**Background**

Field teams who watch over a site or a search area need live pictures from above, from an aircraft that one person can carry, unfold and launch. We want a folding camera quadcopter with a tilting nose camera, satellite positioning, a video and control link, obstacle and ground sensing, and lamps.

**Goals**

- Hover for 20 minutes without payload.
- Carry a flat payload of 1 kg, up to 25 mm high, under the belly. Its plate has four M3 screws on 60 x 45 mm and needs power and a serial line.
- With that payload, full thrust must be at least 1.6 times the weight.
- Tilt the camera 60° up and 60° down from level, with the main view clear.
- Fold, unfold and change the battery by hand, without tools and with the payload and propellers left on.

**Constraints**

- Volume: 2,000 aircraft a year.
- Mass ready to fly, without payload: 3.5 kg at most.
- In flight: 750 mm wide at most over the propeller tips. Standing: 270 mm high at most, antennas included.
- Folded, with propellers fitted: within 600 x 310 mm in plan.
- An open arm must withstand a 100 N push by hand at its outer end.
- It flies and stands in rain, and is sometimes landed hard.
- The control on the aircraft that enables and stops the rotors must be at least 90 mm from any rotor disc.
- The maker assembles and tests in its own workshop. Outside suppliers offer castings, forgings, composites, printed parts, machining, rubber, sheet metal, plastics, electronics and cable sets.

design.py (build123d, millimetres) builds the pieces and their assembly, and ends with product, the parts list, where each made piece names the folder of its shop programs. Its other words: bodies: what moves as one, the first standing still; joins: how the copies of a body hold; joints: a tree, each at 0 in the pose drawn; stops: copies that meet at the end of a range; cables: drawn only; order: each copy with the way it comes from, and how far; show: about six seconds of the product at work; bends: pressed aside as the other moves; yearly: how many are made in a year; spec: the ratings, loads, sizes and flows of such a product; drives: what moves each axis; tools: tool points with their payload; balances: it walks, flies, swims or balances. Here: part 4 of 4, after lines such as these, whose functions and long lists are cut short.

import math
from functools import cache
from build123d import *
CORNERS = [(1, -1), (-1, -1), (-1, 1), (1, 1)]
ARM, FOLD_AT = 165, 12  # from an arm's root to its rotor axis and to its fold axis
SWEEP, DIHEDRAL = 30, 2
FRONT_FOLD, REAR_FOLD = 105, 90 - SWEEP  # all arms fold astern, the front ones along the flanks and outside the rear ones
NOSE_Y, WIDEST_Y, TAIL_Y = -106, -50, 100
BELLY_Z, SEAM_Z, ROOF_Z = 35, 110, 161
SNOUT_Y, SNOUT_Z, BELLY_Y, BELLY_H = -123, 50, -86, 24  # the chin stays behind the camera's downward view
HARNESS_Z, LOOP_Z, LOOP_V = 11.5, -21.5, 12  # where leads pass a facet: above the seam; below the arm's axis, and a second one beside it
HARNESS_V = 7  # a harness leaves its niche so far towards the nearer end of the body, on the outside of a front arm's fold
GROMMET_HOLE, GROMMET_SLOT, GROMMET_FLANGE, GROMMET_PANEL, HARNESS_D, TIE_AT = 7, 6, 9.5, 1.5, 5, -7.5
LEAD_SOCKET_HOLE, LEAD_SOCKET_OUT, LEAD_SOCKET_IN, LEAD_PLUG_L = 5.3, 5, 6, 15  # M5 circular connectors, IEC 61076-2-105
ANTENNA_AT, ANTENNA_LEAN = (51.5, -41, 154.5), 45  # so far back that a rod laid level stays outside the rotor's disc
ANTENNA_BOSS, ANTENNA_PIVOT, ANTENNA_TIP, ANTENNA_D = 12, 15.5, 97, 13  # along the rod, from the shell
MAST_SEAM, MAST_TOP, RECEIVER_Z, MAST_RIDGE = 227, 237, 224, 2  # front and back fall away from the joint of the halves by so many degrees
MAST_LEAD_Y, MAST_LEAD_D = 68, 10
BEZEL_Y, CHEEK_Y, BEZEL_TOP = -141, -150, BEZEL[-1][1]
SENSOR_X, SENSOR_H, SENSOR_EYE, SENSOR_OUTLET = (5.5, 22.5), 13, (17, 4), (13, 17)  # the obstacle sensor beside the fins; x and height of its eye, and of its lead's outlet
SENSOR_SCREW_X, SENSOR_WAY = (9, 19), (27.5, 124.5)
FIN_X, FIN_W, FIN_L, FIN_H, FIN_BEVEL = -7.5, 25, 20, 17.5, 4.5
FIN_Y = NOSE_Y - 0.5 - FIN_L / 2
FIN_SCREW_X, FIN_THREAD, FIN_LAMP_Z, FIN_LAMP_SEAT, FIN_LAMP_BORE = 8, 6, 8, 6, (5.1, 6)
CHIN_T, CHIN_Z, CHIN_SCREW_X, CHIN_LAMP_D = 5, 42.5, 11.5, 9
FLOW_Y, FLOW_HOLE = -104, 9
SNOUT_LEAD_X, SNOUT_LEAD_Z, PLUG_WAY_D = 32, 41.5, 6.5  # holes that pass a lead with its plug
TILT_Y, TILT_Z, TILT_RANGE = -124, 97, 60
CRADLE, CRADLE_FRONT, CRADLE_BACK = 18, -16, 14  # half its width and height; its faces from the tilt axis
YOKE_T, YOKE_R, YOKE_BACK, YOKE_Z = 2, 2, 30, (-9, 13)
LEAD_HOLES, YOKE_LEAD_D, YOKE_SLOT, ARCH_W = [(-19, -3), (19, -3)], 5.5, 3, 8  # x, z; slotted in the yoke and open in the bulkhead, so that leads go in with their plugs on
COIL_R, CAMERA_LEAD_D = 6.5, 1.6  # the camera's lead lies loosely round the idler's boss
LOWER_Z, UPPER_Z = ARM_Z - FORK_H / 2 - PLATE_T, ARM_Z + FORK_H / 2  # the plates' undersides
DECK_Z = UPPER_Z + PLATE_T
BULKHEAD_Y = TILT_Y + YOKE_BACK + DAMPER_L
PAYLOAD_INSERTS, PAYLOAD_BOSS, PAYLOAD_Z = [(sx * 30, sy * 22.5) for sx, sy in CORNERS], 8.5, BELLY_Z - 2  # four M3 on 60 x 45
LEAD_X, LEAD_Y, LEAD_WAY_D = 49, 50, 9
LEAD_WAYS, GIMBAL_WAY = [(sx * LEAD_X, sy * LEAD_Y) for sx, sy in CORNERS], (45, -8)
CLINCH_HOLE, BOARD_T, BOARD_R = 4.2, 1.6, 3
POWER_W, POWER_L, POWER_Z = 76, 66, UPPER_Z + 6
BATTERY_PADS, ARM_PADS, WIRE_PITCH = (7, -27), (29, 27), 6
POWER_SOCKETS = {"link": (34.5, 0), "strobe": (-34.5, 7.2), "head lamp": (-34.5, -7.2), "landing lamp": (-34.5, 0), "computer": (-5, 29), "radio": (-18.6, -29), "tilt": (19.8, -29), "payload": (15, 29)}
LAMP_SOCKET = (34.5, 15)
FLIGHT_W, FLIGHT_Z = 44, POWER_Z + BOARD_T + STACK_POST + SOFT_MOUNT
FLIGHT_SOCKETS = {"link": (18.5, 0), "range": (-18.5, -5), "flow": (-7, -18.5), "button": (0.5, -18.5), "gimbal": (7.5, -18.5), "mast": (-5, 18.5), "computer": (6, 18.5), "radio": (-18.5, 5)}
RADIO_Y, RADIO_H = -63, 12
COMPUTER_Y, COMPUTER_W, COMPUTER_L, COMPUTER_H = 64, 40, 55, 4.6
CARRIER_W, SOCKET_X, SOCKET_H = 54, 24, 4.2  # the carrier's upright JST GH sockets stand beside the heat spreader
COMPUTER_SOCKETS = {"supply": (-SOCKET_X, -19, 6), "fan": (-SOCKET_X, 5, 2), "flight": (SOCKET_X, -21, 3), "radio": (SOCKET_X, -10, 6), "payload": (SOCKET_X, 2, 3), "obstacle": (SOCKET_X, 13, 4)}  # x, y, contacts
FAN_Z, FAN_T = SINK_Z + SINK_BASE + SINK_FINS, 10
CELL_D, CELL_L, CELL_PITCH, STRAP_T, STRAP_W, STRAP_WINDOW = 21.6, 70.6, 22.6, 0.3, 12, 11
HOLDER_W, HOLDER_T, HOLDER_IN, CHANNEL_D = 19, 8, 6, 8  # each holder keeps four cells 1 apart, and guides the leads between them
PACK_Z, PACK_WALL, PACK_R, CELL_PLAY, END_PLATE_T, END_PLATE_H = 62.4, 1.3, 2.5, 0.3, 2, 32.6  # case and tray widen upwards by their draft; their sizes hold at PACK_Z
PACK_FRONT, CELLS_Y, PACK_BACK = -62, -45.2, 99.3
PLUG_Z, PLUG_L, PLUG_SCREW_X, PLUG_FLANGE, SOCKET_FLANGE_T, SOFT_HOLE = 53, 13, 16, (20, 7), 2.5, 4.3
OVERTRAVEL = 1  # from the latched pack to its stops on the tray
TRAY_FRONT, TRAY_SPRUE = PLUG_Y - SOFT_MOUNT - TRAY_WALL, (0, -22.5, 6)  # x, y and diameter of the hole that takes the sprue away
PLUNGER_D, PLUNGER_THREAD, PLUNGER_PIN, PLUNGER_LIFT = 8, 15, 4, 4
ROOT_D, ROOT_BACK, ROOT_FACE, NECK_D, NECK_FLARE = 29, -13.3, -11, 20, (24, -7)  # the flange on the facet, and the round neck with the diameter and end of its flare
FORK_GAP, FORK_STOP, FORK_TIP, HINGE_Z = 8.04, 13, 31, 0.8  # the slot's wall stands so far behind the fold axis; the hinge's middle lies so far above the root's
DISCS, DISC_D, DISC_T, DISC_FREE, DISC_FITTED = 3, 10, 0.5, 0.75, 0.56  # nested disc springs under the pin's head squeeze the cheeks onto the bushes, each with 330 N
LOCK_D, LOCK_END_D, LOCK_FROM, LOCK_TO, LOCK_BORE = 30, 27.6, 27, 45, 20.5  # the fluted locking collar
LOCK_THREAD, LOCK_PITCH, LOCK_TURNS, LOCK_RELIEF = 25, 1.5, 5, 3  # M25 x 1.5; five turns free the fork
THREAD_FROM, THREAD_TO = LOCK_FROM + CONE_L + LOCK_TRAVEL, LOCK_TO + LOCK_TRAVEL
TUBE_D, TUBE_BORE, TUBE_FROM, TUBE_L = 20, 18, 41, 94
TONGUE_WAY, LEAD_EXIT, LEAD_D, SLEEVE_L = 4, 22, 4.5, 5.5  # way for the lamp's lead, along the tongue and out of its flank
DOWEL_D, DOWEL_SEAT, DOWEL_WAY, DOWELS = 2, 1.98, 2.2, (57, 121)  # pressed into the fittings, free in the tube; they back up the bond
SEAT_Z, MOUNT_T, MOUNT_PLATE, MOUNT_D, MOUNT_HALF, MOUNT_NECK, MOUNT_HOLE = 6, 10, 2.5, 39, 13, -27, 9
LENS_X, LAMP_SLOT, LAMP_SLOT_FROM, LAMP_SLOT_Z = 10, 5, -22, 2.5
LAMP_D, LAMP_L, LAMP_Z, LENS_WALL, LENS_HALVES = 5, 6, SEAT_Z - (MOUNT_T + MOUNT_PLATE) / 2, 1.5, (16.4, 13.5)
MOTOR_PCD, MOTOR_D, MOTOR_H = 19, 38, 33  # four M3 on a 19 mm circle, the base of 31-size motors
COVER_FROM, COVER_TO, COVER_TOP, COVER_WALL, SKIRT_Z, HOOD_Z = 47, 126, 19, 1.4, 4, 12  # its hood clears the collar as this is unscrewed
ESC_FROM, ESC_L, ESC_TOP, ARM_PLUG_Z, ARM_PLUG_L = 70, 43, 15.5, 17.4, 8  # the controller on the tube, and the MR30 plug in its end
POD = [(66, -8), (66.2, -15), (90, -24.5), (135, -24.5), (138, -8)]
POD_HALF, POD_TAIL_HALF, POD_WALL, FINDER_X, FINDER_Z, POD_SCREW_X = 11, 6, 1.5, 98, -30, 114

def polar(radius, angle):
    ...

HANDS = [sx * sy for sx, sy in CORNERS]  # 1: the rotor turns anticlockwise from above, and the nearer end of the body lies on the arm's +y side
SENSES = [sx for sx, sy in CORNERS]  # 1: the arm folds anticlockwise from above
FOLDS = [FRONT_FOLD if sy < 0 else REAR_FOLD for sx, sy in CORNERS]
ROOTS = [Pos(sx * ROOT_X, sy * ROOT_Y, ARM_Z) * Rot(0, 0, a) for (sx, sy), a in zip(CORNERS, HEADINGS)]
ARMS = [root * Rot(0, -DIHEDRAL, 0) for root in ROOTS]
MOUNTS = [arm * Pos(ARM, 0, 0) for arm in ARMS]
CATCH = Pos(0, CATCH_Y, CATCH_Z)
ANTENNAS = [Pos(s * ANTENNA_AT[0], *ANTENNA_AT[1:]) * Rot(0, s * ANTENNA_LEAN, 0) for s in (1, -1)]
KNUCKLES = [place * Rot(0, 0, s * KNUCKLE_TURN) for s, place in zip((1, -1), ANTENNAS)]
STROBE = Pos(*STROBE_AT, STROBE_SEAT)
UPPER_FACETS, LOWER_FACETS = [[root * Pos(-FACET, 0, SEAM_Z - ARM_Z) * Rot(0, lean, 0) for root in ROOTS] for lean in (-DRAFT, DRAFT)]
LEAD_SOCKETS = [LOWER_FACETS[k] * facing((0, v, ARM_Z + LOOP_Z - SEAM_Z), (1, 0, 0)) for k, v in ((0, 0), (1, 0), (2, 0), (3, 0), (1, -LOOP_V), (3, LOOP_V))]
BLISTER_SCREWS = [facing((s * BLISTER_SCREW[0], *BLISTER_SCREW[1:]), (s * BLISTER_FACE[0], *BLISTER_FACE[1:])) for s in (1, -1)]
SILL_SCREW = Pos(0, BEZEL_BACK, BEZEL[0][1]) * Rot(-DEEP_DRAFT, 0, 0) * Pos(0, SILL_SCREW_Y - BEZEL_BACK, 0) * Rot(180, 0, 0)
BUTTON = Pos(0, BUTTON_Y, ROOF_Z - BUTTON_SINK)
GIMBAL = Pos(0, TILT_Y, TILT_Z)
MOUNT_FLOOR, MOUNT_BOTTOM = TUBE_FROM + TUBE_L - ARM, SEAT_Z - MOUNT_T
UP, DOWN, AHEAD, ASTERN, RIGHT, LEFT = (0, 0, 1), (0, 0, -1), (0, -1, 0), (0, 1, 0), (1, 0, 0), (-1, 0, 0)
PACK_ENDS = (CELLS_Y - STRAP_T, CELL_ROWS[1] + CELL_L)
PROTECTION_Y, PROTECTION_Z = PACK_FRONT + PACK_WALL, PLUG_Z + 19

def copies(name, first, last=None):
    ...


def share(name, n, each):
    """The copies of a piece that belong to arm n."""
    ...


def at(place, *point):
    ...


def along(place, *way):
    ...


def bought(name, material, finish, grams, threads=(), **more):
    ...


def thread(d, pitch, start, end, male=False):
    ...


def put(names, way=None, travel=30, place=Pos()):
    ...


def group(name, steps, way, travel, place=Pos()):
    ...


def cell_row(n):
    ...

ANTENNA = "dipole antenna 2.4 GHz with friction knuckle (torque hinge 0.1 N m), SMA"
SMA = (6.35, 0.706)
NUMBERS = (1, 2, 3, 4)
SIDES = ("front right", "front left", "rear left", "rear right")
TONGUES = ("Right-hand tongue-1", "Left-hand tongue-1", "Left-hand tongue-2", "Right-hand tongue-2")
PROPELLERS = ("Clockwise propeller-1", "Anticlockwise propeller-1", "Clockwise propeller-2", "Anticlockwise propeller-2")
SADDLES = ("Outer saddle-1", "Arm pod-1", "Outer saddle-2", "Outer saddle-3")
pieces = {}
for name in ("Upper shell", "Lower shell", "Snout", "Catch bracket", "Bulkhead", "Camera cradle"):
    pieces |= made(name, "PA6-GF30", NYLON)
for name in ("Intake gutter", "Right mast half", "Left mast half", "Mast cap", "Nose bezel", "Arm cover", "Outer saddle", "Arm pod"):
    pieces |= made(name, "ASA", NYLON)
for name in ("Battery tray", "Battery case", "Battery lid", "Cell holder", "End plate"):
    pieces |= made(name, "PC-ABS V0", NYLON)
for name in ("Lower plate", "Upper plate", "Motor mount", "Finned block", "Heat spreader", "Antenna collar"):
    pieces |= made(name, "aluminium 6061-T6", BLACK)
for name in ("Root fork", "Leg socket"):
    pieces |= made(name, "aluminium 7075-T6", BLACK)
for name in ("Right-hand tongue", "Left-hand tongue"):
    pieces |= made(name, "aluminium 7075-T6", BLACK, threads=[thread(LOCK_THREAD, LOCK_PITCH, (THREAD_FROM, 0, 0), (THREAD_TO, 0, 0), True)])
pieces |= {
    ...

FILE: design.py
    "Antenna base": bought(ANTENNA, "brass", "nickel", 4, [thread(*SMA, (0, 0, 2), (0, 0, 8))]),
    "Antenna rod": bought(ANTENNA, "TPE on a copper radiator", "#262826 plastic", 10),
    "Battery plug": bought("XT90 connector, male, panel flange, 90 A, 120 A in bursts", "PA6 and brass", "yellow plastic", 9, [thread(3, 0.5, (s * PLUG_SCREW_X, 0, 0), (s * PLUG_SCREW_X, 3, 0)) for s in (1, -1)]),
    "Battery socket": bought("XT90-S connector, female, panel flange, anti-spark, 90 A, 120 A in bursts", "PA6 and brass", "yellow plastic", 8),
    "Protection board": bought("battery protection and balancing board 6S 120 A with fuse and thermistor", "circuit board", "green plastic", 10),
    "Cell": bought("lithium-ion cell 21700, tabless, sleeved, with insulating ring, 3.6 V 5 Ah 60 A, 7 milliohm", "nickel-plated steel", "#5a7fa8 plastic", 70),
    "Link strap": bought("nickel cell connector 1 x 2, 0.3 thick", "nickel", "nickel", 0.9),
    "Bridge strap": bought("nickel cell connector 2 x 2, 0.3 thick", "nickel", "nickel", 2.3),
}

bodies = {"frame": ["Lower plate-1"]}
joints, stops, drives, joins, arm_steps, propeller_steps = [], [], [], [], [], []
UNLOCKED = 360 * LOCK_TURNS
for n, side, root, arm, hand, sense, fold, tongue, prop, saddle in zip(NUMBERS, SIDES, ROOTS, ARMS, HANDS, SENSES, FOLDS, TONGUES, PROPELLERS, SADDLES):
    one = lambda *names: [f"{name}-{n}" for name in names]
    finder = ["Range finder-1", "Panel screw-3"] * (saddle == "Arm pod-1")
    fixed_motor = one("Motor base", "Motor stator") + share("Motor bearing", n, 2)
    bushes, cross_pins, sleeves = share("Hinge bush", n, 2), share("Cross pin", n, 2), [f"Lead sleeve-{n}", f"Lead sleeve-{n + 4}"]
    bodies[f"{side} arm"] = [tongue, saddle, *finder, *bushes, *cross_pins, *sleeves, *fixed_motor, *share("Clamp screw", n, 2), *share("Motor screw", n, 4), *share("Mount screw", n, 2),
                             *one("Arm tube", "Arm cover", "Speed controller", "Arm plug", "Motor mount", "Lamp lens", "Navigation lamp", "Leg socket", "Leg", "Foot")]
    bodies[f"{side} rotor"] = [prop, *one("Motor bell", "Propeller washer", "Propeller nut")]
    bodies[f"{side} collar"] = one("Locking collar")
    rear = side.replace("front", "rear")
    first = {f"{rear} collar": UNLOCKED, f"{rear} fold": REAR_FOLD} if rear != side else {}
    joints += [  # open, the collar holds an arm; folded, the friction of its hinge
        {"name": f"{side} fold", "type": "hinge", "on": "frame", "moves": f"{side} arm", "at": at(root, FOLD_AT, 0, HINGE_Z), "axis": [0, 0, sense], "range": [0, fold],
         "after": {f"{side} collar": UNLOCKED, **first}, "holds_by": one("Locking collar", "Root fork")},
        {"name": f"{side} collar", "type": "screw", "on": f"{side} arm", "moves": f"{side} collar", "at": at(arm, THREAD_FROM, 0, 0), "axis": along(arm, *RIGHT), "pitch": LOCK_PITCH, "range": [0, UNLOCKED]},
        {"name": f"{side} rotor", "type": "hinge", "on": f"{side} arm", "moves": f"{side} rotor", "at": at(arm, ARM, 0, SEAT_Z), "axis": along(arm, 0, 0, hand)},
    ]
    stops += [{"joint": f"{side} {joint}", "at": angle, "between": pair} for joint, angle, pair in (
        ("fold", 0, [tongue, f"Root fork-{n}"]), ("fold", fold, [tongue, f"Stop pin-{n - 2}" if rear == side else f"Root fork-{n}"]),
        ("collar", 0, one("Locking collar", "Root fork")), ("collar", UNLOCKED, [f"Locking collar-{n}", tongue]))]
    drives.append({"joint": f"{side} rotor", "by": one("Motor base", "Motor bell"), "rated": 0.2, "peak": 0.32, "speed": 66000})  # 18 N of thrust and 22 A at full throttle; hover takes 0.13 N m, 0.18 with the payload
    joins += [[tongue, name, "press"] for name in (*bushes, cross_pins[0])] + [[saddle, name, "glue"] for name in finder[:1]]
    joins += [[f"Root fork-{n}", name, "press"] for name in share("Fork dowel", n, 4) + [f"Stop pin-{n - 2}"] * (rear == side)]
    joins += [[f"Motor mount-{n}", cross_pins[1], "press"], [f"Arm tube-{n}", tongue, "glue"], one("Arm plug", "Speed controller") + ["press"]]
    joins += [one(a, b) + ["glue"] for a, b in (("Arm tube", "Motor mount"), ("Lamp lens", "Motor mount"), ("Navigation lamp", "Lamp lens"), ("Leg", "Leg socket"), ("Foot", "Leg"), ("Speed controller", "Arm tube"))]
    joins += [[f"Arm cover-{n}", tongue, "snap"], [saddle, f"Motor mount-{n}", "clamp"], [sleeves[0], tongue, "glue"], [sleeves[1], f"Motor mount-{n}", "glue"]]  # the sleeves with silicone adhesive
    arm_steps += group(f"{side} arm", [
        put(tongue), put(one("Locking collar"), LEFT, 50, arm), put(bushes[0], UP, 10, root), put(bushes[1], DOWN, 10, root), put(sleeves[0], (0, -sense, 0), 10, root), put(one("Arm tube"), RIGHT, 30, arm),
        *group(f"{side} mount", [put(one("Motor mount")), put(sleeves[1], LEFT, 30, arm), *[put(name, out, 10, arm) for name, out in zip(share("Mount screw", n, 2), (ASTERN, AHEAD))]], RIGHT, 30, arm),
        put(cross_pins, ASTERN, 30, arm), *group(f"{side} lamp", [put(one("Lamp lens")), put(one("Navigation lamp"), LEFT, 10, arm)], RIGHT, 20, arm),
        *group(f"{side} leg", [put(one("Leg socket")), put(one("Leg"), DOWN, 25, arm), put(one("Foot"), DOWN, 20, arm)], DOWN, 15, arm),
        put(fixed_motor + one("Motor bell"), UP, 20, arm), put(share("Motor screw", n, 4), DOWN, 18, arm), put(one("Speed controller"), UP, 15, arm),
    ], RIGHT, 45, root)
    arm_steps += [  # the arm is pinned and plugged in before its cover goes on
        *[put(name, UP, 10) for name in share("Hinge spring", n, DISCS)], put(one("Hinge pin"), UP, 35), put(one("Hinge washer"), DOWN, 10), put(one("Hinge screw"), DOWN, 15),
        put(one("Arm plug"), LEFT, 7, arm), put(one("Lead plug"), UP, 5, LEAD_SOCKETS[n - 1]), put(one("Arm cover"), UP, 25, arm),
        *([*group("pod", [put(saddle), put(finder[0], UP, 35, arm), put(finder[1], DOWN, 10, arm)], DOWN, 20, arm), put("Lead plug-5", UP, 5, LEAD_SOCKETS[4])] if finder else [put(saddle, DOWN, 20, arm)]),
        put(share("Clamp screw", n, 2), DOWN, 20, arm)]
    propeller_steps += [put(prop, UP, 25, arm), put(one("Propeller washer"), UP, 15, arm), put(one("Propeller nut"), UP, 15, arm)]

STRAPS = {"Link strap-1": (1, 2, 7, 8), "Link strap-2": (3, 4, 9, 10), "Link strap-3": (5, 6, 11, 12), "Link strap-4": (1, 2), "Link strap-5": (11, 12), "Bridge strap-1": (3, 4, 5, 6), "Bridge strap-2": (7, 8, 9, 10)}
bodies["camera"] = ["Camera cradle-1", "Camera-1", "Main lens-1", "Tilt rotor-1", "Idler inner ring-1", "Idler pin-1", *copies("Small lens", 1, 2), *copies("Rotor screw", 1, 4), *copies("Camera screw", 1, 7)]
bodies["battery"] = ["Battery case-1", "Battery lid-1", "Battery socket-1", "Protection board-1", "End plate-1", *copies("Socket screw", 1, 2),
                     *copies("Cell", 1, 12), *copies("Cell holder", 1, 8), *copies("Pack pad", 3, 5), *STRAPS]
bodies |= {"right antenna": ["Antenna rod-1"], "left antenna": ["Antenna rod-2"], "fan": ["Fan rotor-1"], "enable button": ["Button cap-1"], "battery latch": ["Catch pin-1"]}
joints += [
    {"name": "camera tilt", "type": "hinge", "on": "frame", "moves": "camera", "at": at(GIMBAL, 0, 0, 0), "axis": list(RIGHT), "range": [-TILT_RANGE, TILT_RANGE]},
    {"name": "battery slide", "type": "slide", "on": "frame", "moves": "battery", "at": [0, PACK_FRONT, PACK_Z], "axis": list(ASTERN), "range": [-OVERTRAVEL, 180], "comes_out": True,
     "after": {"battery latch": PLUNGER_LIFT}, "holds_by": ["Catch pin-1", "Battery lid-1"]},
    {"name": "battery latch", "type": "slide", "on": "frame", "moves": "battery latch", "at": at(CATCH, 0, 0, 0), "axis": list(UP), "range": [0, PLUNGER_LIFT]},  # it springs back as soon as its knob is let go
    {"name": "fan", "type": "hinge", "on": "frame", "moves": "fan", "at": [0, COMPUTER_Y, FAN_Z], "axis": list(UP)},
    {"name": "enable button", "type": "slide", "on": "frame", "moves": "enable button", "at": at(BUTTON, 0, 0, 0), "axis": along(BUTTON, *DOWN), "range": [0, 1.5]},
    *[{"name": f"{side} antenna", "type": "hinge", "on": "frame", "moves": f"{side} antenna", "at": at(place, 0, 0, ANTENNA_PIVOT), "axis": along(place, 0, s, 0), "range": [-ANTENNA_LEAN, 90 - ANTENNA_LEAN],
       "holds_by": [f"Antenna base-{n}", f"Antenna rod-{n}"]} for n, side, s, place in zip((1, 2), ("right", "left"), (1, -1), KNUCKLES)],
]
stops.append({"joint": "battery slide", "at": -OVERTRAVEL, "between": ["Battery case-1", "Battery tray-1"]})
drives += [{"joint": "camera tilt", "by": ["Tilt stator-1", "Tilt rotor-1"], "rated": 0.018, "peak": 0.03, "speed": 90},  # at 2 W, and briefly at 5 W; the head's unbalance is 0.0015 N m
           {"joint": "fan", "by": ["Fan frame-1", "Fan rotor-1"], "rated": 0.0002, "peak": 0.0004, "speed": 51000}]
joins += [
    *[[name, "Upper plate-1", "press"] for name in copies("Clinch nut", 1, 2) + copies("Stack standoff", 1, 4) + copies("Computer standoff", 1, 4)],
    *[[name, "Upper shell-1", "press"] for name in copies("Shell insert", 1, 2)],  # all inserts are knurled and melted in
    *[[name, "Lower shell-1", "press"] for name in copies("Shell insert", 3, 4) + copies("Chin insert", 1, 2)],
    *[[f"Harness grommet-{n}", f"Harness panel-{n}", "snap"] for n in NUMBERS],
    *[[name, "Upper shell-1", "glue"] for name in ("Intake gutter-1", *copies("Harness panel", 1, 4))],
    *[[name, "Battery tray-1", "press"] for name in copies("Payload insert", 1, 4)],
    *[[name, "Battery tray-1", "snap"] for name in copies("Soft mount", 5, 6)],
    *[[name, "Battery tray-1", "glue"] for name in copies("Side pad", 1, 4) + copies("Stop pad", 1, 2)],
    *[[name, "Lower plate-1", "glue"] for name in copies("Pack pad", 1, 2)],
    *[[name, "Battery case-1", "glue"] for name in copies("Pack pad", 3, 5)],
    ["Battery lid-1", "Battery case-1", "weld"],  # by ultrasound
    *[[name, "Lower plate-1", "snap"] for name in copies("Lead grommet", 1, 4)],
    *[[name, "Upper plate-1", "snap"] for name in copies("Lead grommet", 5, 9)],
    *[[name, "Camera yoke-1", "snap"] for name in copies("Yoke grommet", 1, 2)],
    *[[name, "Flight controller-1", "snap"] for name in copies("Soft mount", 1, 4)],
    *[[name, holder, "snap"] for name in copies("Damper", 1, 3) for holder in ("Bulkhead-1", "Camera yoke-1")],
    *[[strap, f"Cell-{k}", "weld"] for strap, cells in STRAPS.items() for k in cells],  # between the rows a strap is welded open and folded shut
    *[[cell, holder, "glue"] for n, first in enumerate((1, 3, 7, 9), 1) for cell in copies("Cell", first, first + 3) for holder in share("Cell holder", n, 2)],
    *[[f"Cell-{k}", "Battery case-1", "glue"] for k in (1, 5, 7, 11)],  # beads of elastic adhesive
    *[[name, "Camera-1", "glue"] for name in ("Main lens-1", *copies("Small lens", 1, 2))],
    ["Idler outer ring-1", "Camera yoke-1", "glue"], ["Idler pin-1", "Camera cradle-1", "glue"], ["Idler pin-1", "Idler inner ring-1", "press"],
    *[[a, b, "glue"] for a, b in (("Left mast half-1", "Right mast half-1"), ("Satellite receiver-1", "Right mast half-1"), ("Flow camera-1", "Snout-1"), ("Strobe-1", "Upper shell-1"), ("Head lamp-1", "Finned block-1"),
                                  ("Landing lamp-1", "Snout-1"), ("Sensor lens-1", "Obstacle sensor-1"), ("Thermal pad-1", "Heat spreader-1"), ("Protection board-1", "Battery case-1"))],
]

order = [
    put("Lower plate-1"), put(copies("Lead grommet", 1, 4), UP, 10), put(copies("Pack pad", 1, 2), DOWN, 10),

    *[step for n, side in zip(NUMBERS, SIDES) for step in group(f"{side} fork", [
        put(f"Root fork-{n}"), put(share("Fork dowel", n, 4)[:2], UP, 10), put(share("Fork dowel", n, 4)[2:], DOWN, 10), *[put(f"Stop pin-{n - 2}", DOWN, 15)] * (n > 2)], UP, 30)],
    put(copies("Fork screw", 1, 8), DOWN),
    *group("tray", [
        put("Battery tray-1"), put(copies("Payload insert", 1, 4), DOWN, 10), put(copies("Soft mount", 5, 6), AHEAD, 10), put("Battery plug-1", ASTERN, 40), put(copies("Plug screw", 1, 2), AHEAD, 15),
        put(copies("Side pad", 1, 2), LEFT, 10), put(copies("Side pad", 3, 4), RIGHT, 10), put(copies("Stop pad", 1, 2), ASTERN, 10)], DOWN, 20),
    put(copies("Tray screw", 1, 4), UP, 15),
    put(copies("Spacer", 1, 4), UP), put(copies("Lower post", 1, 4), DOWN, 15),
    put("Bulkhead-1", UP), put(copies("Bulkhead screw", 1, 2), DOWN, 15), put(copies("Damper", 1, 3), AHEAD, 15),
    *group("gimbal", [
        put("Camera cradle-1"), put(["Tilt stator-1", "Tilt rotor-1"], RIGHT, 15), put(copies("Rotor screw", 1, 4), LEFT, 55),
        put(["Camera-1", "Main lens-1", *copies("Small lens", 1, 2)], ASTERN, 40), put(copies("Camera screw", 1, 7), AHEAD, 15),
        put("Camera yoke-1", ASTERN, 40), put(copies("Yoke grommet", 1, 2), ASTERN, 10), put(copies("Stator screw", 1, 4), RIGHT, 15),
        *group("idler", [put(["Idler outer ring-1", "Idler inner ring-1"]), put("Idler pin-1", RIGHT, 10)], LEFT, 20)], AHEAD, 20),
    *group("upper deck", [
        put("Upper plate-1"), put(copies("Clinch nut", 1, 2) + copies("Stack standoff", 1, 4) + copies("Computer standoff", 1, 4), DOWN, 10),
        put(copies("Lead grommet", 5, 9), UP, 10), put("Radio-1", UP), put(copies("Radio screw", 1, 4), DOWN, 15)], UP, 30),
    put(copies("Fork screw", 9, 16), UP, 15), put(copies("Bulkhead screw", 3, 4), UP, 15), put(copies("Upper post", 1, 6), UP, 15),
    put("Power board-1", UP, 40), put(copies("Stack post", 1, 4), UP, 15),
    *group("flight controller", [put("Flight controller-1"), put(copies("Soft mount", 1, 4), UP, 10)], UP, 20), put(copies("Stack screw", 1, 4), UP, 15),
    put("Computer-1", UP), *group("spreader", [put("Heat spreader-1"), put("Thermal pad-1", DOWN, 10)], UP, 30), put(copies("Spreader screw", 1, 4), UP, 20),
    put(["Fan frame-1", "Fan rotor-1"], UP, 20), put(copies("Fan screw", 1, 4), UP, 20),
    *group("lower shell", [
        put("Lower shell-1"), put(copies("Chin insert", 1, 2), AHEAD, 10), put(copies("Shell insert", 3, 4), ASTERN, 10),
        *group("catch", [put("Catch bracket-1"), put(["Catch body-1", "Catch pin-1"], UP, 25), put("Catch nut-1", DOWN, 10)], ASTERN, 15), put(copies("Bracket screw", 1, 2), ASTERN, 15),
        *[step for n, place in enumerate(LEAD_SOCKETS, 1) for step in (put(f"Lead socket-{n}", UP, 10, place), put(f"Socket nut-{n}", DOWN, 6, place))],
        *[put(f"Panel screw-{n}", UP, 10, place) for n, place in enumerate(BLISTER_SCREWS, 1)]], DOWN, 85),
    put(copies("Shell screw", 7, 10), DOWN, 25),
    put(copies("Harness tie", 1, 4)) | {"in_place": "tied"},
    *group("upper shell", [
        put("Upper shell-1"), put(copies("Shell insert", 1, 2), AHEAD, 10), put("Strobe-1", UP, 10), put("Intake gutter-1", (0, 1, -0.8), 10),
        *[put(f"Harness panel-{n}", LEFT, 8, root) for n, root in zip(NUMBERS, ROOTS)],
        put(["Button body-1", "Button cap-1"], UP, 30, BUTTON), put("Button nut-1", DOWN, 25, BUTTON),
        *[step for n, place in zip((1, 2), ANTENNAS) for step in (put(f"Antenna collar-{n}", UP, 10, place), put(f"Antenna jack-{n}", UP, 30, place), put(f"Jack nut-{n}", DOWN, 12, place))],
        *group("mast", [put("Right mast half-1"), put("Left mast half-1", LEFT, 15), put("Satellite receiver-1", UP, 15), put("Mast cap-1", UP, 15), put("Cap screw-1", AHEAD, 15)], UP, 15), put(copies("Mast screw", 1, 4), DOWN, 15)], UP, 60),
    put(copies("Shell screw", 1, 6), UP, 20), *[put(f"Harness grommet-{n}", RIGHT, 10, root) for n, root in zip(NUMBERS, ROOTS)],
    *group("nose", [
        put("Nose bezel-1"), *group("head lamp", [put("Finned block-1"), put("Head lamp-1", ASTERN, 25)], UP, 20), put(["Obstacle sensor-1", "Sensor lens-1"], UP, 20),
        {"put": copies("Block screw", 1, 4), "path": [[0, 0, -10], [0, 25, 0]]}, put(copies("Brow bracket", 1, 2), UP, 20)], AHEAD, 50),
    put(copies("Brow screw", 1, 2), AHEAD, 45), put("Bezel screw-1", UP, 10, SILL_SCREW),
    *group("snout", [put("Snout-1"), {"put": ["Flow camera-1"], "path": [[0, 0, 2.5], [0, 50, 0]]}, put("Landing lamp-1", AHEAD, 15)], AHEAD, 15), put(copies("Chin screw", 1, 2), AHEAD, 45),
    *arm_steps,
    *[put([f"Antenna base-{n}", f"Antenna rod-{n}"], UP, 20, place) for n, place in zip((1, 2), ANTENNAS)],
    *propeller_steps,
    *group("battery", [
        put("Battery case-1"), put("Battery socket-1", AHEAD, 15), put(copies("Socket screw", 1, 2), AHEAD, 15), {"put": ["Protection board-1"], "path": [[0, 3, 0], [0, 0, 30]]},
        put(copies("Pack pad", 3, 5), AHEAD, 10),
        *group("cells", [
            *cell_row(1), put(copies("Link strap", 1, 3), ASTERN), *group("rear row", cell_row(2), ASTERN, 10),
            put(["Link strap-4", "Bridge strap-1"], AHEAD), put(["Link strap-5", "Bridge strap-2"], ASTERN), put("End plate-1", AHEAD, 10)], UP, 50),
        put("Battery lid-1", UP, 15)], ASTERN, 180),
]
order[-1] |= {"aside": {"Catch pin-1": [0, 0, PLUNGER_LIFT]}}  # by the ramp on the lid


def way(body, place, *points):
    """Cable points on one body: (x, y, z, direction) in the coordinates of place."""
    return [[body, at(place, *p[:3]), along(place, *p[3])] for p in points]


def fixed(*points):
    return way("frame", Pos(), *points)


def cable(d, *ways, finish="black rubber"):
    return {"d": d, "finish": finish, "through": [point for part in ways for point in part]}


POWER_TOP, FLIGHT_TOP = POWER_Z + BOARD_T, FLIGHT_Z + BOARD_T


def from_power(name):
    return (*POWER_SOCKETS[name], POWER_TOP, UP)


def at_flight(name, heading=UP):
    return (*FLIGHT_SOCKETS[name], FLIGHT_TOP + SOCKET_H - 1, heading)


def riser(sx, sy, dx, dy, heading):
    """Below the lower plate and above the upper one, in line with a corner's two grommets."""
    return [(sx * (LEAD_X + dx), sy * (LEAD_Y + dy), z, heading) for z in (LOWER_Z - 1.5, DECK_Z + 2.5)]


def from_snout(side):
    return [(side * SNOUT_LEAD_X, y, SNOUT_LEAD_Z, ASTERN) for y in (BELLY_Y - 2, BELLY_Y + 1)] + [(side * 36.5, -80.3, 42, (side, 0.8, 0.1)), (side * 39, -74, 44, (side * 0.1, 1, 0.3))]


def on_carrier(name):
    x, y, _ = COMPUTER_SOCKETS[name]
    return x, COMPUTER_Y + y, POWER_TOP + SOCKET_H - 1, DOWN


def into_socket(n):
    return way("frame", LEAD_SOCKETS[n - 1], (0, 0, -LEAD_SOCKET_IN, UP))


def from_plug(n):
    return way("frame", LEAD_SOCKETS[n - 1], (0, 0, LEAD_SOCKET_OUT + LEAD_PLUG_L, UP))


def coil(*quarters):
    """The camera's lead round the idler's boss, so many quarter turns on from the top."""
    return [(-CRADLE - 1.6 - k, *polar(COIL_R, 90 + 90 * k), (-0.1, *polar(1, 180 + 90 * k))) for k in quarters]


# Rails
#   Battery 21.6 V (25.2 full), 10 Ah, 23 A in hover and 94 A at full throttle: cells > 120 A protection board, its fuse in the plus lead > XT90 > two sleeved 10 AWG leads > power board and its shunt.
#     Each arm: a sleeved harness (two 14 AWG thin-wall leads, 30 A, and the throttle wire), soldered to the power board > MR30 plug under the arm's cover > speed controller > three phase leads > motor.
#     The motor's winding takes 22 A at full throttle on 21.6 V; on a full pack the controller's limit holds it to 23 A.
#     Payload: 1 A behind a fuse of its own, with a serial line from the computer, at the socket under the rear right hinge.
#   12 V, 3 A, from the power board, 1.4 A at most: radio, 5 W, with two coaxial leads to the antenna jacks; tilt motor (own driver and encoder), 5 W at peak, behind a resettable fuse;
#     behind another the navigation lamps, head lamp, landing lamp and strobe, each on a switch of its own.
#   5 V, 3 A, from the power board, 2 A at most: computer (with its fan, the camera and the obstacle sensor); over the link, each behind a resettable fuse, satellite receiver, flow camera and range finder.
#   5 V, 1 A, from a converter and a fuse that feed nothing else: over the link to the flight controller, whose 3.3 V, 0.15 A, runs processor, inertial unit and barometer.
#     Serial lines run from it to tilt motor, sensors, radio and computer.
# Stop: a held press of the button sets a latch that lets the four throttle signals through in hardware, and a second one clears it. The latch starts cleared with each battery, the radio's stop
#   channel clears it too, and a speed controller stops without its signal. The rotors start only when the pilot arms them. Pulling the battery cuts all.
# Each lead to a shell, the bezel or the snout has a plug of its own and 60 mm to spare, so that the cover can be raised and unplugged; drawn without the spare
cables = []
for n, (sx, sy), side, root, facet, arm, hand in zip(NUMBERS, CORNERS, SIDES, ROOTS, UPPER_FACETS, ARMS, HANDS):
    body, over_collar = f"{side} arm", (LOCK_D + HARNESS_D) / 2 + 0.6
    cables.append(cable(HARNESS_D, fixed((sx * ARM_PADS[0], sy * ARM_PADS[1], POWER_TOP + 2.6, (0, sy, 0)), (sx * 30.5, sy * 48, POWER_TOP + 2.4, (sx * 0.1, sy, 0))),
                        way("frame", facet, *[(u, hand * HARNESS_V, HARNESS_Z, RIGHT) for u in (TIE_AT - 1.5, TIE_AT, 1)]),
                        way(body, arm, (FOLD_AT + 2, hand * HARNESS_V / 3, 15, (1, -hand * 0.2, 0)), (LOCK_FROM + 4, 0, over_collar, RIGHT), (COVER_FROM + 2, 0, over_collar, RIGHT), (ESC_FROM - ARM_PLUG_L, 0, ARM_PLUG_Z, RIGHT))))
    cables += [cable(2.6, way(body, arm, (ESC_FROM + ESC_L, w, 13.4, RIGHT), (COVER_TO, w, 14.5, RIGHT), (ARM - MOTOR_D / 2 + 1, w, 12.4, (1, 0, -0.25)))) for w in (-2.9, 0, 2.9)]
    cables.append(cable(1.8, fixed((sx * LAMP_SOCKET[0], sy * LAMP_SOCKET[1], POWER_TOP, UP), (sx * 36, sy * 25, 134, (sx * 0.1, sy, 0)), (sx * 41, sy * 47, 131, (sx * 0.5, sy, -0.3)), *reversed(riser(sx, sy, 0, 1.6, DOWN)),
                                   (sx * 46.5, sy * 59, 80.5, (-sx * 0.2, sy, 0))), into_socket(n)))
    cables.append(cable(1.8, from_plug(n), way(body, root, (FOLD_AT + 4, -sx * 5, -17, (1, -sx, 0.7)), (LEAD_EXIT, -sx * 16, -5, UP), *[(LEAD_EXIT, -sx * v, HINGE_Z, (0, sx, 0)) for v in (NECK_D / 2, 5)]),
                        way(body, arm, (LEAD_EXIT + 6, sx * 0.6, 0, RIGHT), (TUBE_FROM, 0, 0, RIGHT), *[(u, 0, -4, RIGHT) for u in DOWELS], (ARM + MOUNT_FLOOR - 2, 0, 0, RIGHT), (ARM + LENS_X, 0, LAMP_Z, RIGHT))))
for s, place, colour in zip((1, -1), ANTENNAS, ("red rubber", "black rubber")):
    cables.append(cable(5, fixed((s * 5.5, TRAY_FRONT - 3, PLUG_Z + 3, UP), (s * 6, -79.5, 84, UP), (s * 6.5, -63, 100.5, ASTERN), (s * 7, -43.5, 100.5, ASTERN), (s * BATTERY_PADS[0], BATTERY_PADS[1], 117, UP), (s * BATTERY_PADS[0], BATTERY_PADS[1], POWER_Z, UP)), finish=colour))
    cables.append(cable(1.8, fixed((s * 13, -55, DECK_Z + RADIO_H, UP), (s * 25, -50, 138, (s, 0.6, 0.1))), way("frame", place, (0, 0, -11, UP))))
PAYLOAD_SPLIT = (LEAD_X, LEAD_Y - 1.4, DECK_Z + 4, UP)
cables += [
    cable(3, fixed(from_power("link"), (*POWER_SOCKETS["link"], 141, UP), (26.5, 0, 149, LEFT), at_flight("link", DOWN))),
    cable(2, fixed(from_power("computer"), (*POWER_SOCKETS["computer"], 127, UP), (-14.5, 37, 137, (-1, 0.85, 0)), on_carrier("supply"))),
    cable(2, fixed(from_power("radio"), (*POWER_SOCKETS["radio"], 129, UP), (-15.5, -36, 136, (0.3, -1, 0)), (-13, -43, DECK_Z + RADIO_H, DOWN))),
    cable(2, fixed(at_flight("radio"), (-16, -5, 153, AHEAD), (-14, -36, 150, (0, -1, -0.3)), (-13, -48, DECK_Z + RADIO_H, DOWN))),
    cable(2, fixed(at_flight("computer"), (13, 28, 149, (0.75, 1, 0)), on_carrier("flight"))),
    cable(2, fixed((13, -44, DECK_Z + RADIO_H, UP), (12, -28, 152, (0, 1, 0.2)), (16, 25, 154, (0.2, 1, -0.1)), on_carrier("radio"))),
    *[cable(1, fixed((-15, COMPUTER_Y + 5 + w, FAN_Z + 1, LEFT), (-SOCKET_X, COMPUTER_Y + 5 + w, *on_carrier("fan")[2:])), finish=colour) for w, colour in ((-0.6, "red rubber"), (0.6, "black rubber"))],
    cable(2.5, fixed(at_flight("mast"), (-4, 30, 152, ASTERN), (0, MAST_LEAD_Y - 9, 152, ASTERN), (0, MAST_LEAD_Y, ROOF_Z - 1, UP), (0, 71, 179, (0, 0.6, 1)), (0, 104, 215, (0, 0.9, 1)), (0, 109, RECEIVER_Z, UP))),
    cable(1.5, fixed(at_flight("button"), (1, -26, 148, AHEAD), (1.5, -35, 138, (0, -0.2, -1)), (2, -42, 131, AHEAD)), way("frame", BUTTON, (2.5, 0, -23, UP))),
    cable(1.5, fixed(from_power("strobe"), (-34.5, 7.5, 134, UP)), way("frame", STROBE, (0, 0, -12, UP), (0, 0, -6, UP))),
    cable(1.5, fixed(from_power("head lamp"), (-31, -22, 143, (0.2, -1, 0.1)), (-24, -50, 147, (0.3, -1, 0)), (FIN_X, -92, BEZEL_TOP + FIN_LAMP_Z, AHEAD), (FIN_X, FIN_Y + 4, BEZEL_TOP + FIN_LAMP_Z, AHEAD))),
    cable(1.5, fixed((SENSOR_OUTLET[0], -114, BEZEL_TOP + 15, RIGHT), (33, -113, BEZEL_TOP + 13.2, (1, 0.1, -0.3)), (37.2, -110, BEZEL_TOP + 5, DOWN), (33.5, -109.3, SENSOR_WAY[1] + 1, LEFT),
                     (SENSOR_WAY[0] + 1, NOSE_Y + 1, SENSOR_WAY[1], ASTERN), (30, -85, 135, (0, 1, 0.8)), (26, -60, 150, (-0.1, 1, 0.3)), (24, 0, 154, ASTERN), (25, 62, 149, (0, 1, -0.3)), on_carrier("obstacle"))),
    cable(1.5, fixed((0, SNOUT_Y + 3, 45.6, ASTERN), (CHIN_SCREW_X, -104, 47.05, (1, 0.6, 0)), (25, -97, 43.5, (1, 0.7, -0.35)), *from_snout(1), (40, -60, 53, (0.2, 0.6, 1)), *riser(1, -1, 0, -1.4, UP),
                     (39, -38, 140, (-0.6, 0.6, 0.6)), (0, -30, 156.5, LEFT), (-27, -9, 154, (-0.6, 0.8, -0.4)), (-34, -1, 140, DOWN), (*POWER_SOCKETS["landing lamp"], POWER_TOP, DOWN))),
    cable(1.8, fixed((-6.5, FLOW_Y - 6, 38.5, (-0.8, 0.6, -0.2)), (-CHIN_SCREW_X, FLOW_Y - 2.5, 37.9, (-1, 0.6, 0)), (-25, -98, 39.5, (-1, 0.8, 0.2)), *from_snout(-1), (-40, -60, 53, (-0.2, 0.6, 1)), *riser(-1, -1, -1.4, -0.8, UP),
                     (-45.5, -45, 134, (0.4, 0.7, 1)), (-33, -32, 149.5, (1, 0.6, 0.2)), (-15, -23, 147.5, (1, 0.5, 0)), at_flight("flow", DOWN))),
    cable(2.2, fixed(at_flight("range"), (-27, -11, 149, (-0.7, -0.7, 0)), (-38, -30, 146, (-0.5, -1, -0.3)), *reversed(riser(-1, -1, 1.3, -0.8, DOWN))), into_socket(5)),
    cable(2.2, from_plug(5), way("front left arm", ARMS[1], (24, -5, -23, (1, 0.4, 0)), (42, 0, -21, (1, 0, 0.2)), (POD[0][0] - 2, 0, -13.2, RIGHT), (POD[0][0] + 8, 0, -13.2, RIGHT), (FINDER_X - 7, 0, -18, (1, 0, -0.3)))),
    cable(2.2, fixed(PAYLOAD_SPLIT[:3] + (DOWN,), (LEAD_X, LEAD_Y - 1.4, LOWER_Z - 3.5, DOWN), (43, 56, 76, (-0.6, 1, 0)), (39.5, 70, 78.5, (0, 1, 0.2))), into_socket(6)),
    cable(1.5, fixed(PAYLOAD_SPLIT, (40, 46, 137, (-1, -0.4, 0.2)), (23, 33, 137, (-1, -0.7, -0.2)), (*POWER_SOCKETS["payload"], POWER_TOP, DOWN))),
    cable(1.5, fixed(PAYLOAD_SPLIT, (40, 47.5, 139, (-1, 0.1, 0.4)), (30, 59, 138, (-0.6, 1, -0.3)), on_carrier("payload"))),
    *[cable(1.5, fixed((25.3, TILT_Y + 14, TILT_Z - 1 + w, ASTERN), *[(LEAD_HOLES[1][0], y, TILT_Z + LEAD_HOLES[1][1] + w, ASTERN) for y in (TILT_Y + YOKE_BACK - 3.5, BULKHEAD_Y + 4)], (24, -50, 98 + w, (0.2, 1, 0.1)),
                       *[(GIMBAL_WAY[0], GIMBAL_WAY[1] - w, z, UP) for z in (UPPER_Z - 2, DECK_Z + 2)], *end))
      for w, end in ((-0.8, [(41, -8, 138, (-0.4, -0.1, 1)), (18, -15.5, 149, (-1, -0.3, 0)), at_flight("gimbal", DOWN)]),
                     (0.8, [(40, -15, 137, (-0.6, -0.6, 0.8)), (28, -25, 140, (-1, -0.6, -0.2)), (*POWER_SOCKETS["tilt"], POWER_TOP, DOWN)]))],
    cable(CAMERA_LEAD_D, way("camera", GIMBAL, (-8, 10, 0, ASTERN), (-13.5, 15.5, 0.5, LEFT), (-19.2, 10, 2.5, (0, -1, 0.3)), *coil(0, 1, 2)), way("frame", GIMBAL, *coil(4, 5, 6), (-24, 17, -4.5, (0.3, 1, 0.2)),
                             *[(LEAD_HOLES[0][0], y, LEAD_HOLES[0][1], ASTERN) for y in (YOKE_BACK - 3, YOKE_BACK + 10)]),
          fixed((-19, -30, 100, ASTERN), (0, COMPUTER_Y - 12, 104, ASTERN), (0, COMPUTER_Y, POWER_Z - SOCKET_H, UP))),
    cable(4, way("battery", Pos(), (CELL_PITCH / 2, PROTECTION_Y + 4, PACK_Z + 2.5, (0, 1, -0.4)), (CELL_PITCH / 2, CELLS_Y, PACK_Z, ASTERN), (CELL_PITCH / 2, PACK_ENDS[1] - HOLDER_IN, PACK_Z, ASTERN),
                 (CELL_PITCH - STRAP_W / 2 - 2.5, PACK_ENDS[1], PACK_Z, (0.6, 1, 0))), finish="red rubber"),
    cable(4, way("battery", Pos(), (-CELL_PITCH, PACK_ENDS[0], PACK_Z + 4, AHEAD), (-CELL_PITCH, PROTECTION_Y + 4, PACK_Z + 4, AHEAD))),
    *[cable(4, way("battery", Pos(), (s * 5.5, PROTECTION_Y + 6, PROTECTION_Z - 6, DOWN), (s * 5.5, PROTECTION_Y + 6, PLUG_Z + 5.5, DOWN)), finish=colour) for s, colour in ((1, "red rubber"), (-1, "black rubber"))],
]
# Balance leads from each junction of the cells, and the thermistor's lead: through the end plate's collars and the holders' channels
BALANCE_PLUG, TAP_X, JUNCTION_Y = (PROTECTION_Y + 6, PROTECTION_Z + 5), CELL_PITCH - STRAP_W / 2, CELLS_Y + CELL_L
for pin, s, angle, end in ((-9, -1, 180, (-TAP_X + 0.4, JUNCTION_Y, 0)), (-7, -1, 90, (-CELL_PITCH / 2, PACK_ENDS[1], 5)), (-5, -1, 270, (-CELL_PITCH / 2, 0, -4)), (-3, -1, 0, (-STRAP_W / 2 - 0.4, JUNCTION_Y, 0)),
                           (9, 1, 0, (TAP_X - 0.4, JUNCTION_Y, 0))):
    x, z = polar(3, angle)
    channel = [(s * CELL_PITCH / 2 + x, y, PACK_Z + z, ASTERN) for y in (PACK_ENDS[0] - END_PLATE_T, end[1] - HOLDER_IN)]
    cables.append(cable(1, way("battery", Pos(), (pin, *BALANCE_PLUG, (0, 0.4, -1)), *channel, (*end[:2], PACK_Z + end[2], ASTERN)), finish="white rubber"))
for pin, end in ((3, (3, PACK_ENDS[0], PACK_Z + 9, ASTERN)), (0, (0, PACK_FRONT + 10, PLUG_Z + 4, (0, -0.5, -1)))):
    cables.append(cable(1, way("battery", Pos(), (pin, *BALANCE_PLUG, (0, 1, -0.8)), end), finish="white rubber"))


def each(joint, value, sides=SIDES):
    return {f"{side} {joint}": value for side in sides}


product = {
    "name": "Folding tactical camera quadcopter",
    "yearly": 2000,
    "pieces": pieces,
    "bodies": bodies,
    "joins": joins,
    "joints": joints,
    "stops": stops,
    "drives": drives,
    "bends": [[name, "Battery case-1"] for name in copies("Pack pad", 1, 2) + copies("Side pad", 1, 4) + copies("Stop pad", 1, 2)],
    "tools": [{"on": "Battery tray-1", "at": [0, 0, PAYLOAD_Z], "payload_kg": 1}],  # on the four M3 inserts under the belly
    "balances": True,
    "cables": cables,
    "order": order,
    "show": [
        {"move": each("collar", UNLOCKED), "seconds": 0.6},
        {"move": each("fold", REAR_FOLD, SIDES[2:]) | each("rotor", SWEEP, SIDES[2:]) | {"right antenna": -ANTENNA_LEAN, "left antenna": -ANTENNA_LEAN}, "seconds": 0.6},
        {"move": each("fold", FRONT_FOLD, SIDES[:2]) | each("rotor", FRONT_FOLD - 90, SIDES[:2]), "seconds": 0.8},
        {"move": each("fold", 0, SIDES[:2]) | each("rotor", 0, SIDES[:2]), "seconds": 0.8},
        {"move": each("fold", 0, SIDES[2:]) | each("rotor", 0, SIDES[2:]) | {"right antenna": 0, "left antenna": 0}, "seconds": 0.6},
        {"move": each("collar", 0), "seconds": 0.6},
        {"move": {"enable button": 1.5}, "seconds": 0.2},
        {"move": {"enable button": 0}, "seconds": 0.2},
        {"light": True, "seconds": 0.2},
        {"move": each("rotor", 1440) | {"fan": 1440, "camera tilt": TILT_RANGE}, "seconds": 1.2, "steady": True},
        {"move": each("rotor", 3240) | {"fan": 3240, "camera tilt": -TILT_RANGE / 2}, "seconds": 1.5, "steady": True},
        {"move": each("rotor", 3960) | {"fan": 3960, "camera tilt": 0}, "seconds": 0.6, "steady": True},
    ],
    "spec": {
        "grams": 2700,
        "size": [674, None, MAST_TOP],
        "volts": 21.6,
        "watts": 490,  # in hover, without payload
        "run_hours": 0.33,
        "loads": [{"on": "Motor mount-1", "newtons": 100, "way": along(MOUNTS[0], *AHEAD), "at": at(MOUNTS[0], 0, 0, 0)},  # a hand that pushes the open arm ahead, against the way it folds
                  *[{"on": f"Motor mount-{n}", "newtons": 18, "way": along(mount, *UP), "at": at(mount, 0, 0, SEAT_Z)} for n, mount in zip(NUMBERS, MOUNTS)]],
    },
}
